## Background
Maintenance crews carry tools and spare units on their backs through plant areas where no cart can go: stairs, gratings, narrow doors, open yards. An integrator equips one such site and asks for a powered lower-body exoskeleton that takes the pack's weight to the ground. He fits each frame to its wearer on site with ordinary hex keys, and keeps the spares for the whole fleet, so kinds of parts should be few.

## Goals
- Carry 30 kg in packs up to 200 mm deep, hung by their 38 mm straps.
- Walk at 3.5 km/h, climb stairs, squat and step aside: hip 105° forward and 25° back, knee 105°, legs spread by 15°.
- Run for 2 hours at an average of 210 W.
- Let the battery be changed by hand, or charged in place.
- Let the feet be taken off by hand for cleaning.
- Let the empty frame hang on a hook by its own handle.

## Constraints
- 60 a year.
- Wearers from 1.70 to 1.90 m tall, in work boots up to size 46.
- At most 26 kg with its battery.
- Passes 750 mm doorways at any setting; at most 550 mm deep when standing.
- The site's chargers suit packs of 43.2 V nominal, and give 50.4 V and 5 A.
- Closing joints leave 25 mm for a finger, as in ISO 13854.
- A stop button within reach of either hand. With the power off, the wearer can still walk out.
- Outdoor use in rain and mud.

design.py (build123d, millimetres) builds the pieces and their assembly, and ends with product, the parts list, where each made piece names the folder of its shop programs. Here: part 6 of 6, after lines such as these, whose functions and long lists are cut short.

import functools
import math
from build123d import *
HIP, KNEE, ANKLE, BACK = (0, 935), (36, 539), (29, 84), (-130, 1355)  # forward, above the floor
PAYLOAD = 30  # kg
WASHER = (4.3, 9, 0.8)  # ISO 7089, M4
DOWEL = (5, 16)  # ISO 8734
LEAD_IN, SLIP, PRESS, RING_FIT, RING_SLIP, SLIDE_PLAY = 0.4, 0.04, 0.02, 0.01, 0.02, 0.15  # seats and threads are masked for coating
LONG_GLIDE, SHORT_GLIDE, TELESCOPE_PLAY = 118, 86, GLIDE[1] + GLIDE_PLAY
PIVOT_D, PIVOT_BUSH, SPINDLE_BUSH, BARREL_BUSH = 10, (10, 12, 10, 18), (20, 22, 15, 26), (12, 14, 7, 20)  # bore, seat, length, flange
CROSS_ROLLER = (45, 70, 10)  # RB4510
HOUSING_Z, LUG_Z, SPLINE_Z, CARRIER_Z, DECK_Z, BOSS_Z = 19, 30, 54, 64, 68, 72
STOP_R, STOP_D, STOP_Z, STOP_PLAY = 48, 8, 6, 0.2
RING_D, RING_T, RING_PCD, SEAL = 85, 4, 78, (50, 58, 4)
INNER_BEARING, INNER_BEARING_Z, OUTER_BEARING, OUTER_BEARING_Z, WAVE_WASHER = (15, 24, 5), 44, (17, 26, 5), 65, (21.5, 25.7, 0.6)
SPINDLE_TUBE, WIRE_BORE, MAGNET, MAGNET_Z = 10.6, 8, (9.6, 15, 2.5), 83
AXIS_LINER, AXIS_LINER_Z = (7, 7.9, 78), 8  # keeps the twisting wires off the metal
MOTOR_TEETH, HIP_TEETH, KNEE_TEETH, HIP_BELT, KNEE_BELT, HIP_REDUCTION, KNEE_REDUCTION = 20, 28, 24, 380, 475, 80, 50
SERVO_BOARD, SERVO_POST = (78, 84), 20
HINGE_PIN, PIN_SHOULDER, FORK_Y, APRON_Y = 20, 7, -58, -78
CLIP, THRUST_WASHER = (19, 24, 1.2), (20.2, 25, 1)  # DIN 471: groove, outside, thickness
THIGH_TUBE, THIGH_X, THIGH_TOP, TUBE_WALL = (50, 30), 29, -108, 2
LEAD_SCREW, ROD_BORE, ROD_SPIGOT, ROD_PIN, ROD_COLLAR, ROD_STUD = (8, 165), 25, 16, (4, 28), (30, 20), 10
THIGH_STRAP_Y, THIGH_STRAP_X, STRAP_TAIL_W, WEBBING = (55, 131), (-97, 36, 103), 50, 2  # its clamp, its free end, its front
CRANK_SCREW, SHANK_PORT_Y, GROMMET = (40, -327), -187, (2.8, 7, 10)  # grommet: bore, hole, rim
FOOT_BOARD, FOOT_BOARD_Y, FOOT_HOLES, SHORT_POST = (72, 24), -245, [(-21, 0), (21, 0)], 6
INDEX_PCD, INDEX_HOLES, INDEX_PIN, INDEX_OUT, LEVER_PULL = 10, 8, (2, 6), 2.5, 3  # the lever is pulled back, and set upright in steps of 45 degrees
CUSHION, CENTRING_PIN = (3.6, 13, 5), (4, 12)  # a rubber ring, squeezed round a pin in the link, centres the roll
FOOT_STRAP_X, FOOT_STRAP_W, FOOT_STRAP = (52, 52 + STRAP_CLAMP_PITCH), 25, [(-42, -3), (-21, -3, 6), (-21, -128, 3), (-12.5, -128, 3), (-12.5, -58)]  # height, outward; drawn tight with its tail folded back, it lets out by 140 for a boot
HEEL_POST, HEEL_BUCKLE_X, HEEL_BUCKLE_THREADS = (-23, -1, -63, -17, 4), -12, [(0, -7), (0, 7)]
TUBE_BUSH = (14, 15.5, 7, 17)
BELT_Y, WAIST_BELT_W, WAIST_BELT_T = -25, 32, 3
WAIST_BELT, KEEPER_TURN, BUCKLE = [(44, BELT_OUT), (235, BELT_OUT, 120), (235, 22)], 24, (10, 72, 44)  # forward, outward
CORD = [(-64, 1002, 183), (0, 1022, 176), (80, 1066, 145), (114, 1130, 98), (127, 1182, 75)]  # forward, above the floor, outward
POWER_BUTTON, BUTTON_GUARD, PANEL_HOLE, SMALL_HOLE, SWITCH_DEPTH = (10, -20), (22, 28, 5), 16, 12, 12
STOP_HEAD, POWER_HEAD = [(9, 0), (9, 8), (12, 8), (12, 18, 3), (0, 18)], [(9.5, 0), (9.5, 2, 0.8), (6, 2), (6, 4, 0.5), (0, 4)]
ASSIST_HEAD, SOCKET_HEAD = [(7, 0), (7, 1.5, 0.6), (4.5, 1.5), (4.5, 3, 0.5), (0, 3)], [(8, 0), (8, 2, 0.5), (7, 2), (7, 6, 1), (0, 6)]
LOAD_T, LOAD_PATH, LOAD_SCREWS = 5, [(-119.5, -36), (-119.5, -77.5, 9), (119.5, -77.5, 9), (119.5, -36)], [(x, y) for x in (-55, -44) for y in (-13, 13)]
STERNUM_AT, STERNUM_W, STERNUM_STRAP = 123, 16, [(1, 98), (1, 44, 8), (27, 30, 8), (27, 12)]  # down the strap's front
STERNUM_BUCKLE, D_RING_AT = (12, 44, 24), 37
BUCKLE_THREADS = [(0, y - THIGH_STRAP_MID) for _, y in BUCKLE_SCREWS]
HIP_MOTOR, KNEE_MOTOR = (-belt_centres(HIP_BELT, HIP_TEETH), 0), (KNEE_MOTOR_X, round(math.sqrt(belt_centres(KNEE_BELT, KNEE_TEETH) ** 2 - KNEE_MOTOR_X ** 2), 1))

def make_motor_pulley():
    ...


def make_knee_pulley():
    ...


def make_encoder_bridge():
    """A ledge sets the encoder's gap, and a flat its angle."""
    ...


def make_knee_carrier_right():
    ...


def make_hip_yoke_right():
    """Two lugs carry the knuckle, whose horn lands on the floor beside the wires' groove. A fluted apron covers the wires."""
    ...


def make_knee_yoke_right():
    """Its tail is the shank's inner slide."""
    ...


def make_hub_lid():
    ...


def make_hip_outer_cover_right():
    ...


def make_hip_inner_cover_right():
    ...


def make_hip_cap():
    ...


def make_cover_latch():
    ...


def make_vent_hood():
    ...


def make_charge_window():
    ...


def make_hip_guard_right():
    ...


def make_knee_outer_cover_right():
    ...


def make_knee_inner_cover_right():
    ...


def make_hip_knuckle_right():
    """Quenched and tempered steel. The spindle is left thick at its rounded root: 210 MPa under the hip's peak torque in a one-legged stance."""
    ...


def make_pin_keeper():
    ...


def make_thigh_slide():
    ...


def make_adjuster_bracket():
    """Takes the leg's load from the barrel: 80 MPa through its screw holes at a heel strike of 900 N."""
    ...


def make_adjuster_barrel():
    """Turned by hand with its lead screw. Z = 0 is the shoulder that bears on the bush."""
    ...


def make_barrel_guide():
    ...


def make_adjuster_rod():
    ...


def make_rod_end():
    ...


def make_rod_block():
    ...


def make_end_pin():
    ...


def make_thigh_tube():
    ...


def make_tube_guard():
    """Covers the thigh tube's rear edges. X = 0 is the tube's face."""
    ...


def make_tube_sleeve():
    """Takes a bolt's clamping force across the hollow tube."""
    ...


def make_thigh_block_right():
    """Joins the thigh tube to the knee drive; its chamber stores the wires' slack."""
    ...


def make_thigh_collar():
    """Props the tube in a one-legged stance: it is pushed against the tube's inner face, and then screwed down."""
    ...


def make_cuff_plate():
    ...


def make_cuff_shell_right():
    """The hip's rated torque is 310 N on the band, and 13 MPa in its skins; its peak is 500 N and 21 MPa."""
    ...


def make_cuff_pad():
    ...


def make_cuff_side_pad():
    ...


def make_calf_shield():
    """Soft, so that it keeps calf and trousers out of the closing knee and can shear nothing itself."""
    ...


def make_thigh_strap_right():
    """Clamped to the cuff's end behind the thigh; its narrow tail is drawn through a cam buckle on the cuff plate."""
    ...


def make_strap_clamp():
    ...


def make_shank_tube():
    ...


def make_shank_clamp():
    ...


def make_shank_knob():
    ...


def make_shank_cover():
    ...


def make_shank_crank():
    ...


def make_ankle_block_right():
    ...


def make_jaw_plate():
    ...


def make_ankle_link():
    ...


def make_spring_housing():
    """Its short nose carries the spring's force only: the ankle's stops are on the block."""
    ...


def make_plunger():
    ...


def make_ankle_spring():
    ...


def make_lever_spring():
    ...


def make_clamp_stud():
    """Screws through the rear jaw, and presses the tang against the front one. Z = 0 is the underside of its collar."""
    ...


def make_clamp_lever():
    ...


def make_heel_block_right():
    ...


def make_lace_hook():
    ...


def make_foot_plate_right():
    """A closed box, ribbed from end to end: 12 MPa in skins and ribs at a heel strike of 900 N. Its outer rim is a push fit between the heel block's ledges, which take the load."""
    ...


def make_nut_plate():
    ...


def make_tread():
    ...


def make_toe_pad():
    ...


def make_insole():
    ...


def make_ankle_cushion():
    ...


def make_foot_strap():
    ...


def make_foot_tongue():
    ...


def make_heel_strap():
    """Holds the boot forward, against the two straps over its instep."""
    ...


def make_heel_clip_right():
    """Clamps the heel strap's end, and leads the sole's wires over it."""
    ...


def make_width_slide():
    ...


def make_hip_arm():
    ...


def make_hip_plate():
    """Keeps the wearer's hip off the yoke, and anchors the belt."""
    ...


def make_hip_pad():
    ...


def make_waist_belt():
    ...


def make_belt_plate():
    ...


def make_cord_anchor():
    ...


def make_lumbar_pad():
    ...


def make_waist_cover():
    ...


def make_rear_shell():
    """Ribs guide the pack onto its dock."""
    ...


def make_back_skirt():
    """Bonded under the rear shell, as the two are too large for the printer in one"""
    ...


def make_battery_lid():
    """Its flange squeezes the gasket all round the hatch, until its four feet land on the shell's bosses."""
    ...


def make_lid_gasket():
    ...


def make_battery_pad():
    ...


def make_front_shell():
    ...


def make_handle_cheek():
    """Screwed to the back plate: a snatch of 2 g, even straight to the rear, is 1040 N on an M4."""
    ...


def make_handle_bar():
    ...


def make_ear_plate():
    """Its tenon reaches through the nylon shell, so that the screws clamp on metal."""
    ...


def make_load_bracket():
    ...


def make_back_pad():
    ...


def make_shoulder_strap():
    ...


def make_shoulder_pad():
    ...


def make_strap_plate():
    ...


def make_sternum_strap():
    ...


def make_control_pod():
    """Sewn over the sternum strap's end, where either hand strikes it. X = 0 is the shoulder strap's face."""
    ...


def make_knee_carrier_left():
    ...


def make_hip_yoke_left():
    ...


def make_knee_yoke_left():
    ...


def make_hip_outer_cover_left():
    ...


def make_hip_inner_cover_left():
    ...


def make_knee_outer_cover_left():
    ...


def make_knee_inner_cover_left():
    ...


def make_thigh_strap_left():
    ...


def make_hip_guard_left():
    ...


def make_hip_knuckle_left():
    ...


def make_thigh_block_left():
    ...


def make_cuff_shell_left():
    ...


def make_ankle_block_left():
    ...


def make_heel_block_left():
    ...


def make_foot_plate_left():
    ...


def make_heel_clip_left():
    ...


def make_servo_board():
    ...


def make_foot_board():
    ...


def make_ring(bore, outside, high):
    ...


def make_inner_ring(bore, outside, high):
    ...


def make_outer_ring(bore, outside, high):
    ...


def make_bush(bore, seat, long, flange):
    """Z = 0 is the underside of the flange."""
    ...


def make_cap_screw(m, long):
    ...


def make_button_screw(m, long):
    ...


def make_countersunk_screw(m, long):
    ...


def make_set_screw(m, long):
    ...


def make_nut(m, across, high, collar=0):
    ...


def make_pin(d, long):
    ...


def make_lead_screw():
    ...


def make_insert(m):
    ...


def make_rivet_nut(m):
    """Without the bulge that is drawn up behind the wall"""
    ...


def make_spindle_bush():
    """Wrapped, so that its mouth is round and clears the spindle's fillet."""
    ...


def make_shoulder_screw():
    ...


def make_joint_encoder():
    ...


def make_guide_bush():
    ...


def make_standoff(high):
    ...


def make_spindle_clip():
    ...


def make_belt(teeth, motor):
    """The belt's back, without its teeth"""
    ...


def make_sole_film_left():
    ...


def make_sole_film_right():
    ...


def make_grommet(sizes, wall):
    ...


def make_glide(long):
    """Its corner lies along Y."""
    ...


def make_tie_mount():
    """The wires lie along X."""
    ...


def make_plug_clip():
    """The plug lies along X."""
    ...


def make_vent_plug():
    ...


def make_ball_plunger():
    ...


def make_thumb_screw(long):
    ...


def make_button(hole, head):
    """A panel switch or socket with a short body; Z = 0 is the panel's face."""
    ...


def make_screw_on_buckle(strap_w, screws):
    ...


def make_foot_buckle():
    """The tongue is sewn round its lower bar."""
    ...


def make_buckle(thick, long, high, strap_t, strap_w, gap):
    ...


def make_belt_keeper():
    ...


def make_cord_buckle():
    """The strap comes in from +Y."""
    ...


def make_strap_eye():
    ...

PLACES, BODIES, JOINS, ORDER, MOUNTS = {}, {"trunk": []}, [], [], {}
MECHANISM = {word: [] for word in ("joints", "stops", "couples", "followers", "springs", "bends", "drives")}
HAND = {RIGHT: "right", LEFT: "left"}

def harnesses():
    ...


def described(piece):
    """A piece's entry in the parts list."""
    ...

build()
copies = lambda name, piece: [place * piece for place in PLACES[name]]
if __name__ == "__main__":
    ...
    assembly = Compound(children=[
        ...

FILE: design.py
        *copies("Motor pulley", make_motor_pulley()),  # Motor pulley
        *copies("Encoder bridge", make_encoder_bridge()),  # Encoder bridge
        *copies("Servo board", make_servo_board()),  # Servo board
        *copies("Hip inner cover right", make_hip_inner_cover_right()),  # Hip inner cover right
        *copies("Hip yoke right", make_hip_yoke_right()),  # Hip yoke right
        *copies("Tie mount", make_tie_mount()),  # Tie mount
        *copies("Plug clip", make_plug_clip()),  # Plug clip
        *copies("Hip guard right", make_hip_guard_right()),  # Hip guard right
        *copies("Hip arm", make_hip_arm()),  # Hip arm
        *copies("Width slide", make_width_slide()),  # Width slide
        *copies("Hip knuckle right", make_hip_knuckle_right()),  # Hip knuckle right
        *copies("Pin keeper", make_pin_keeper()),  # Pin keeper
        *copies("Thigh slide", make_thigh_slide()),  # Thigh slide
        *copies("Spindle clip", make_spindle_clip()),  # Spindle clip
        *copies("Knee carrier right", make_knee_carrier_right()),  # Knee carrier right
        *copies("Knee pulley", make_knee_pulley()),  # Knee pulley
        *copies("Knee inner cover right", make_knee_inner_cover_right()),  # Knee inner cover right
        *copies("Knee yoke right", make_knee_yoke_right()),  # Knee yoke right
        *copies("Thigh block right", make_thigh_block_right()),  # Thigh block right
        *copies("Rod block", make_rod_block()),  # Rod block
        *copies("Thigh collar", make_thigh_collar()),  # Thigh collar
        *copies("Thigh tube", make_thigh_tube()),  # Thigh tube
        *copies("Tube guard", make_tube_guard()),  # Tube guard
        *copies("Tube sleeve", make_tube_sleeve()),  # Tube sleeve
        *copies("Lead screw", make_lead_screw()),  # Lead screw
        *copies("Adjuster rod", make_adjuster_rod()),  # Adjuster rod
        *copies("Rod end", make_rod_end()),  # Rod end
        *copies("Adjuster barrel", make_adjuster_barrel()),  # Adjuster barrel
        *copies("Barrel guide", make_barrel_guide()),  # Barrel guide
        *copies("Guide bush", make_guide_bush()),  # Guide bush
        *copies("End pin", make_end_pin()),  # End pin
        *copies("Shank tube", make_shank_tube()),  # Shank tube
        *copies("Shank clamp", make_shank_clamp()),  # Shank clamp
        *copies("Shank crank", make_shank_crank()),  # Shank crank
        *copies("Foot board", make_foot_board()),  # Foot board
        *copies("Shank knob", make_shank_knob()),  # Shank knob
        *copies("Foot plate right", make_foot_plate_right()),  # Foot plate right
        *copies("Sole film right", make_sole_film_right()),  # Sole film right
        *copies("Insole", make_insole()),  # Insole
        *copies("Heel block right", make_heel_block_right()),  # Heel block right
        *copies("Tread", make_tread()),  # Tread
        *copies("Toe pad", make_toe_pad()),  # Toe pad
        *copies("Lace hook", make_lace_hook()),  # Lace hook
        *copies("Nut plate", make_nut_plate()),  # Nut plate
        *copies("Heel clip right", make_heel_clip_right()),  # Heel clip right
        *copies("Foot tongue", make_foot_tongue()),  # Foot tongue
        *copies("Foot strap", make_foot_strap()),  # Foot strap
        *copies("Heel strap", make_heel_strap()),  # Heel strap
        *copies("Strap clamp", make_strap_clamp()),  # Strap clamp
        *copies("Ankle cushion", make_ankle_cushion()),  # Ankle cushion
        *copies("Ankle link", make_ankle_link()),  # Ankle link
        *copies("Ankle block right", make_ankle_block_right()),  # Ankle block right
        *copies("Jaw plate", make_jaw_plate()),  # Jaw plate
        *copies("Spring housing", make_spring_housing()),  # Spring housing
        *copies("Plunger", make_plunger()),  # Plunger
        *copies("Ankle spring", make_ankle_spring()),  # Ankle spring
        *copies("Ball plunger", make_ball_plunger()),  # Ball plunger
        *copies("Clamp stud", make_clamp_stud()),  # Clamp stud
        *copies("Clamp lever", make_clamp_lever()),  # Clamp lever
        *copies("Lever spring", make_lever_spring()),  # Lever spring
        *copies("Adjuster bracket", make_adjuster_bracket()),  # Adjuster bracket
        *copies("Hip inner cover left", make_hip_inner_cover_left()),  # Hip inner cover left
        *copies("Hip yoke left", make_hip_yoke_left()),  # Hip yoke left
        *copies("Hip guard left", make_hip_guard_left()),  # Hip guard left
        *copies("Hip knuckle left", make_hip_knuckle_left()),  # Hip knuckle left
        *copies("Knee carrier left", make_knee_carrier_left()),  # Knee carrier left
        *copies("Knee inner cover left", make_knee_inner_cover_left()),  # Knee inner cover left
        *copies("Knee yoke left", make_knee_yoke_left()),  # Knee yoke left
        *copies("Thigh block left", make_thigh_block_left()),  # Thigh block left
        *copies("Foot plate left", make_foot_plate_left()),  # Foot plate left
        *copies("Sole film left", make_sole_film_left()),  # Sole film left
        *copies("Heel block left", make_heel_block_left()),  # Heel block left
        *copies("Heel clip left", make_heel_clip_left()),  # Heel clip left
        *copies("Ankle block left", make_ankle_block_left()),  # Ankle block left
        *copies("Waist cover", make_waist_cover()),  # Waist cover
        *copies("Lumbar pad", make_lumbar_pad()),  # Lumbar pad
        *copies("Rear shell", make_rear_shell()),  # Rear shell
        *copies("Back skirt", make_back_skirt()),  # Back skirt
        *copies("Battery lid", make_battery_lid()),  # Battery lid
        *copies("Lid gasket", make_lid_gasket()),  # Lid gasket
        *copies("Battery pad", make_battery_pad()),  # Battery pad
        *copies("Front shell", make_front_shell()),  # Front shell
        *copies("Back pad", make_back_pad()),  # Back pad
        *copies("Handle cheek", make_handle_cheek()),  # Handle cheek
        *copies("Ear plate", make_ear_plate()),  # Ear plate
        *copies("Handle bar", make_handle_bar()),  # Handle bar
        *copies("Load bracket", make_load_bracket()),  # Load bracket
        *copies("Shoulder strap", make_shoulder_strap()),  # Shoulder strap
        *copies("Shoulder pad", make_shoulder_pad()),  # Shoulder pad
        *copies("Strap eye", make_strap_eye()),  # Strap eye
        *copies("Sternum strap", make_sternum_strap()),  # Sternum strap
        *copies("Control pod", make_control_pod()),  # Control pod
        *copies("Strap plate", make_strap_plate()),  # Strap plate
        *copies("Hub lid", make_hub_lid()),  # Hub lid
        *copies("Hip outer cover right", make_hip_outer_cover_right()),  # Hip outer cover right
        *copies("Hip cap", make_hip_cap()),  # Hip cap
        *copies("Charge window", make_charge_window()),  # Charge window
        *copies("Vent plug", make_vent_plug()),  # Vent plug
        *copies("Knee outer cover right", make_knee_outer_cover_right()),  # Knee outer cover right
        *copies("Vent hood", make_vent_hood()),  # Vent hood
        *copies("Cover latch", make_cover_latch()),  # Cover latch
        *copies("Cuff plate", make_cuff_plate()),  # Cuff plate
        *copies("Cuff shell right", make_cuff_shell_right()),  # Cuff shell right
        *copies("Cuff pad", make_cuff_pad()),  # Cuff pad
        *copies("Cuff side pad", make_cuff_side_pad()),  # Cuff side pad
        *copies("Calf shield", make_calf_shield()),  # Calf shield
        *copies("Thigh strap right", make_thigh_strap_right()),  # Thigh strap right
        *copies("Thigh strap left", make_thigh_strap_left()),  # Thigh strap left
        *copies("Shank cover", make_shank_cover()),  # Shank cover
        *copies("Cord anchor", make_cord_anchor()),  # Cord anchor
        *copies("Hip plate", make_hip_plate()),  # Hip plate
        *copies("Hip pad", make_hip_pad()),  # Hip pad
        *copies("Hip outer cover left", make_hip_outer_cover_left()),  # Hip outer cover left
        *copies("Knee outer cover left", make_knee_outer_cover_left()),  # Knee outer cover left
        *copies("Cuff shell left", make_cuff_shell_left()),  # Cuff shell left
        *copies("Waist belt", make_waist_belt()),  # Waist belt
        *copies("Belt plate", make_belt_plate()),  # Belt plate
        *copies("Standoff M3x6", make_standoff(SHORT_POST)),  # Standoff M3x6
        *copies("Tube bush", make_bush(*TUBE_BUSH)),  # Tube bush
        *copies("Stop pin", make_pin(STOP_D, LUG_Z - STOP_Z)),  # Stop pin
        *copies("Dowel pin", make_pin(*DOWEL)),  # Dowel pin
        *copies("Crossed roller inner ring", make_inner_ring(*CROSS_ROLLER)),  # Crossed roller inner ring
        *copies("Crossed roller outer ring", make_outer_ring(*CROSS_ROLLER)),  # Crossed roller outer ring
        *copies("Lip seal", make_ring(*SEAL)),  # Lip seal
        *copies("Wave washer", make_ring(*WAVE_WASHER)),  # Wave washer
        *copies("Bearing 6802 inner ring", make_inner_ring(*INNER_BEARING)),  # Bearing 6802 inner ring
        *copies("Bearing 6802 outer ring", make_outer_ring(*INNER_BEARING)),  # Bearing 6802 outer ring
        *copies("Bearing 6803 inner ring", make_inner_ring(*OUTER_BEARING)),  # Bearing 6803 inner ring
        *copies("Bearing 6803 outer ring", make_outer_ring(*OUTER_BEARING)),  # Bearing 6803 outer ring
        *copies("Hip belt", make_belt(HIP_TEETH, HIP_MOTOR)),  # Hip belt
        *copies("Encoder magnet", make_ring(*MAGNET)),  # Encoder magnet
        *copies("Axis liner", make_ring(*AXIS_LINER)),  # Axis liner
        *copies("Joint encoder", make_joint_encoder()),  # Joint encoder
        *copies("Standoff M3x20", make_standoff(SERVO_POST)),  # Standoff M3x20
        *copies("Insert M3", make_insert(3)),  # Insert M3
        *copies("Pivot bush", make_bush(*PIVOT_BUSH)),  # Pivot bush
        *copies("Spindle bush", make_spindle_bush()),  # Spindle bush
        *copies("Lower spindle bush", make_ring(SPINDLE_BUSH[0], SPINDLE_BUSH[1] + 2 * PRESS, SPINDLE_BUSH[2])),  # Lower spindle bush
        *copies("Thrust washer", make_ring(*THRUST_WASHER)),  # Thrust washer
        *copies("Long glide", make_glide(LONG_GLIDE)),  # Long glide
        *copies("Short glide", make_glide(SHORT_GLIDE)),  # Short glide
        *copies("Lever screw", make_shoulder_screw()),  # Lever screw
        *copies("Thumb screw M4x12", make_thumb_screw(12)),  # Thumb screw M4x12
        *copies("Thumb screw M4x25", make_thumb_screw(25)),  # Thumb screw M4x25
        *copies("Knee belt", make_belt(KNEE_TEETH, KNEE_MOTOR)),  # Knee belt
        *copies("Lock nut M8", make_nut(8, 13, 6.8, 2.4)),  # Lock nut M8
        *copies("Grommet", make_grommet(GROMMET, TUBE_WALL)),  # Grommet
        *copies("Rivet nut M3", make_rivet_nut(3)),  # Rivet nut M3
        *copies("Rivet nut M4", make_rivet_nut(4)),  # Rivet nut M4
        *copies("Insert M4", make_insert(4)),  # Insert M4
        *copies("Barrel bush", make_bush(*BARREL_BUSH)),  # Barrel bush
        *copies("Washer M4", make_ring(*WASHER)),  # Washer M4
        *copies("Washer M8", make_ring(8.4, 16, 1.6)),  # Washer M8
        *copies("Thin nut M8", make_nut(8, 13, 4)),  # Thin nut M8
        *copies("Panel nut", make_nut(PANEL_HOLE, 19, 3)),  # Panel nut
        *copies("Small panel nut", make_nut(SMALL_HOLE, 14, 3)),  # Small panel nut
        *copies("Stop button", make_button(PANEL_HOLE, STOP_HEAD)),  # Stop button
        *copies("Power button", make_button(PANEL_HOLE, POWER_HEAD)),  # Power button
        *copies("Assist button", make_button(SMALL_HOLE, ASSIST_HEAD)),  # Assist button
        *copies("Charging socket", make_button(SMALL_HOLE, SOCKET_HEAD)),  # Charging socket
        *copies("Thigh buckle", make_screw_on_buckle(STRAP_TAIL_W, BUCKLE_THREADS)),  # Thigh buckle
        *copies("Heel buckle", make_screw_on_buckle(FOOT_STRAP_W, HEEL_BUCKLE_THREADS)),  # Heel buckle
        *copies("Foot buckle", make_foot_buckle()),  # Foot buckle
        *copies("Cord buckle", make_cord_buckle()),  # Cord buckle
        *copies("Sternum buckle", make_buckle(*STERNUM_BUCKLE, WEBBING, STERNUM_W, STERNUM_STRAP[-1][1])),  # Sternum buckle
        *copies("Belt keeper", make_belt_keeper()),  # Belt keeper
        *copies("Belt buckle", make_buckle(*BUCKLE, WAIST_BELT_T, WAIST_BELT_W, WAIST_BELT[-1][1])),  # Belt buckle
        *copies("Button screw M3x10", make_button_screw(3, 10)),  # Button screw M3x10
        *copies("Button screw M3x6", make_button_screw(3, 6)),  # Button screw M3x6
        *copies("Button screw M3x8", make_button_screw(3, 8)),  # Button screw M3x8
        *copies("Button screw M4x10", make_button_screw(4, 10)),  # Button screw M4x10
        *copies("Button screw M4x12", make_button_screw(4, 12)),  # Button screw M4x12
        *copies("Button screw M4x25", make_button_screw(4, 25)),  # Button screw M4x25
        *copies("Button screw M4x6", make_button_screw(4, 6)),  # Button screw M4x6
        *copies("Button screw M4x8", make_button_screw(4, 8)),  # Button screw M4x8
        *copies("Button screw M5x10", make_button_screw(5, 10)),  # Button screw M5x10
        *copies("Button screw M5x12", make_button_screw(5, 12)),  # Button screw M5x12
        *copies("Button screw M5x20", make_button_screw(5, 20)),  # Button screw M5x20
        *copies("Button screw M5x35", make_button_screw(5, 35)),  # Button screw M5x35
        *copies("Button screw M6x10", make_button_screw(6, 10)),  # Button screw M6x10
        *copies("Countersunk screw M3x6", make_countersunk_screw(3, 6)),  # Countersunk screw M3x6
        *copies("Countersunk screw M6x20", make_countersunk_screw(6, 20)),  # Countersunk screw M6x20
        *copies("Pin 10x20", make_pin(PIVOT_D, HINGE_PIN)),  # Pin 10x20
        *copies("Pin 10x35", make_pin(10, 35)),  # Pin 10x35
        *copies("Pin 2x6", make_pin(*INDEX_PIN)),  # Pin 2x6
        *copies("Pin 3x20", make_pin(3, 20)),  # Pin 3x20
        *copies("Pin 4x12", make_pin(*CENTRING_PIN)),  # Pin 4x12
        *copies("Pin 4x28", make_pin(*ROD_PIN)),  # Pin 4x28
        *copies("Screw M3x10", make_cap_screw(3, 10)),  # Screw M3x10
        *copies("Screw M3x12", make_cap_screw(3, 12)),  # Screw M3x12
        *copies("Screw M3x25", make_cap_screw(3, 25)),  # Screw M3x25
        *copies("Screw M3x8", make_cap_screw(3, 8)),  # Screw M3x8
        *copies("Screw M4x16", make_cap_screw(4, 16)),  # Screw M4x16
        *copies("Screw M5x12", make_cap_screw(5, 12)),  # Screw M5x12
        *copies("Screw M5x16", make_cap_screw(5, 16)),  # Screw M5x16
        *copies("Screw M5x20", make_cap_screw(5, 20)),  # Screw M5x20
        *copies("Screw M5x40", make_cap_screw(5, 40)),  # Screw M5x40
        *copies("Screw M6x16", make_cap_screw(6, 16)),  # Screw M6x16
        *copies("Screw M6x25", make_cap_screw(6, 25)),  # Screw M6x25
        *copies("Set screw M10x10", make_set_screw(10, 10)),  # Set screw M10x10
        *copies("Set screw M4x6", make_set_screw(4, 6)),  # Set screw M4x6
    ])
    legs = lambda right, left: {f"{hand} {joint}": value for hand, pose in (("right", right), ("left", left)) for joint, value in zip(("hip", "knee", "ankle", "hip abduction", "leg rotation", "ankle roll"), (*pose, 0, 0, 0))}

    product = {
        "name": "Powered lower-body exoskeleton",
        "yearly": 60,
        "pieces": {piece: described(piece) for piece in PLACES},
        "bodies": BODIES,
        "joins": JOINS,
        **MECHANISM,
        "tools": [{"on": "Load bracket-1", "at": [BACK[0] + LOAD_PATH[1][1], 0, BACK[1] - 15], "payload_kg": PAYLOAD}],
        "balances": True,  # its wearer keeps it upright, and empty it is hung up by the handle
        "harnesses": harnesses(),
        # 43.2 V, 32 A behind the pack's 40 A fuse: AWG10 to the power board, in the right back tube. The pack's CAN runs in the left one.
        # The pack is changed through its lid, or charged in place with 50.4 V and 5 A at the socket in the front shell's left wall.
        # Braking energy that the pack refuses goes into the brake resistor, on J7 of the power board: 190 W at 54 V.
        # Motor rail: 16 A a leg behind a 20 A fuse, in AWG12 to the hip's servo board; 8 A behind its 10 A fuse, in AWG18 to the knee's.
        # 12 V, 1 A, with CAN: power board, link, main board, the same two buses, whose only ground is the motor rail's, shank bus, foot board. Each board makes its 3.3 V.
        # Each motor, 8 A and 18 A peak, is on J6 of its servo board; its encoder and thermistor are on J7, the joint's encoder on J5.
        # On 43.2 V a motor runs free at 3670 rpm. The drives' speeds are at 3600, and their torques allow a quarter for belt and gear.
        # Each sole's four pads are on J2 of its foot board; the trunk's inertial sensor is on the main board. There are no brakes or fans.
        # The stop button on the chest, on J5 of the power board, feeds the motor rail's transistors and its relay; the assist button beside it steps
        # through the levels of help. The power button, on J6, starts the 12 V.
        "cables": [{"d": 6, "finish": "#8d8a86 fabric", "through": [["trunk", [x, -side * out, z]] for x, z, out in CORD]} for side in HAND],
        "order": ORDER,
        "show": [{"move": legs(right, left), "seconds": seconds} for right, left, seconds in (
            ((30, 55, 5), (-5, 5, 8), 0.6), ((28, 8, -10), (-18, 15, 15), 0.5), ((-5, 5, 8), (30, 55, 5), 0.6), ((-18, 15, 15), (28, 8, -10), 0.5),
            ((85, 95, 10), (0, 0, 0), 1), ((0, 0, 0), (10, 20, -15, 14, 8, -8), 1), ((60, 78, 18), (60, 78, 18), 1), ((0, 0, 0), (0, 0, 0), 1))],
        "spec": {"grams": 20000, "size": [462, None, 1500], "volts": 43.2, "watts": 210, "run_hours": 2, "loads": [{"on": "Load bracket-1", "newtons": 10 * PAYLOAD, "way": [0, 0, -1]}]},
    }
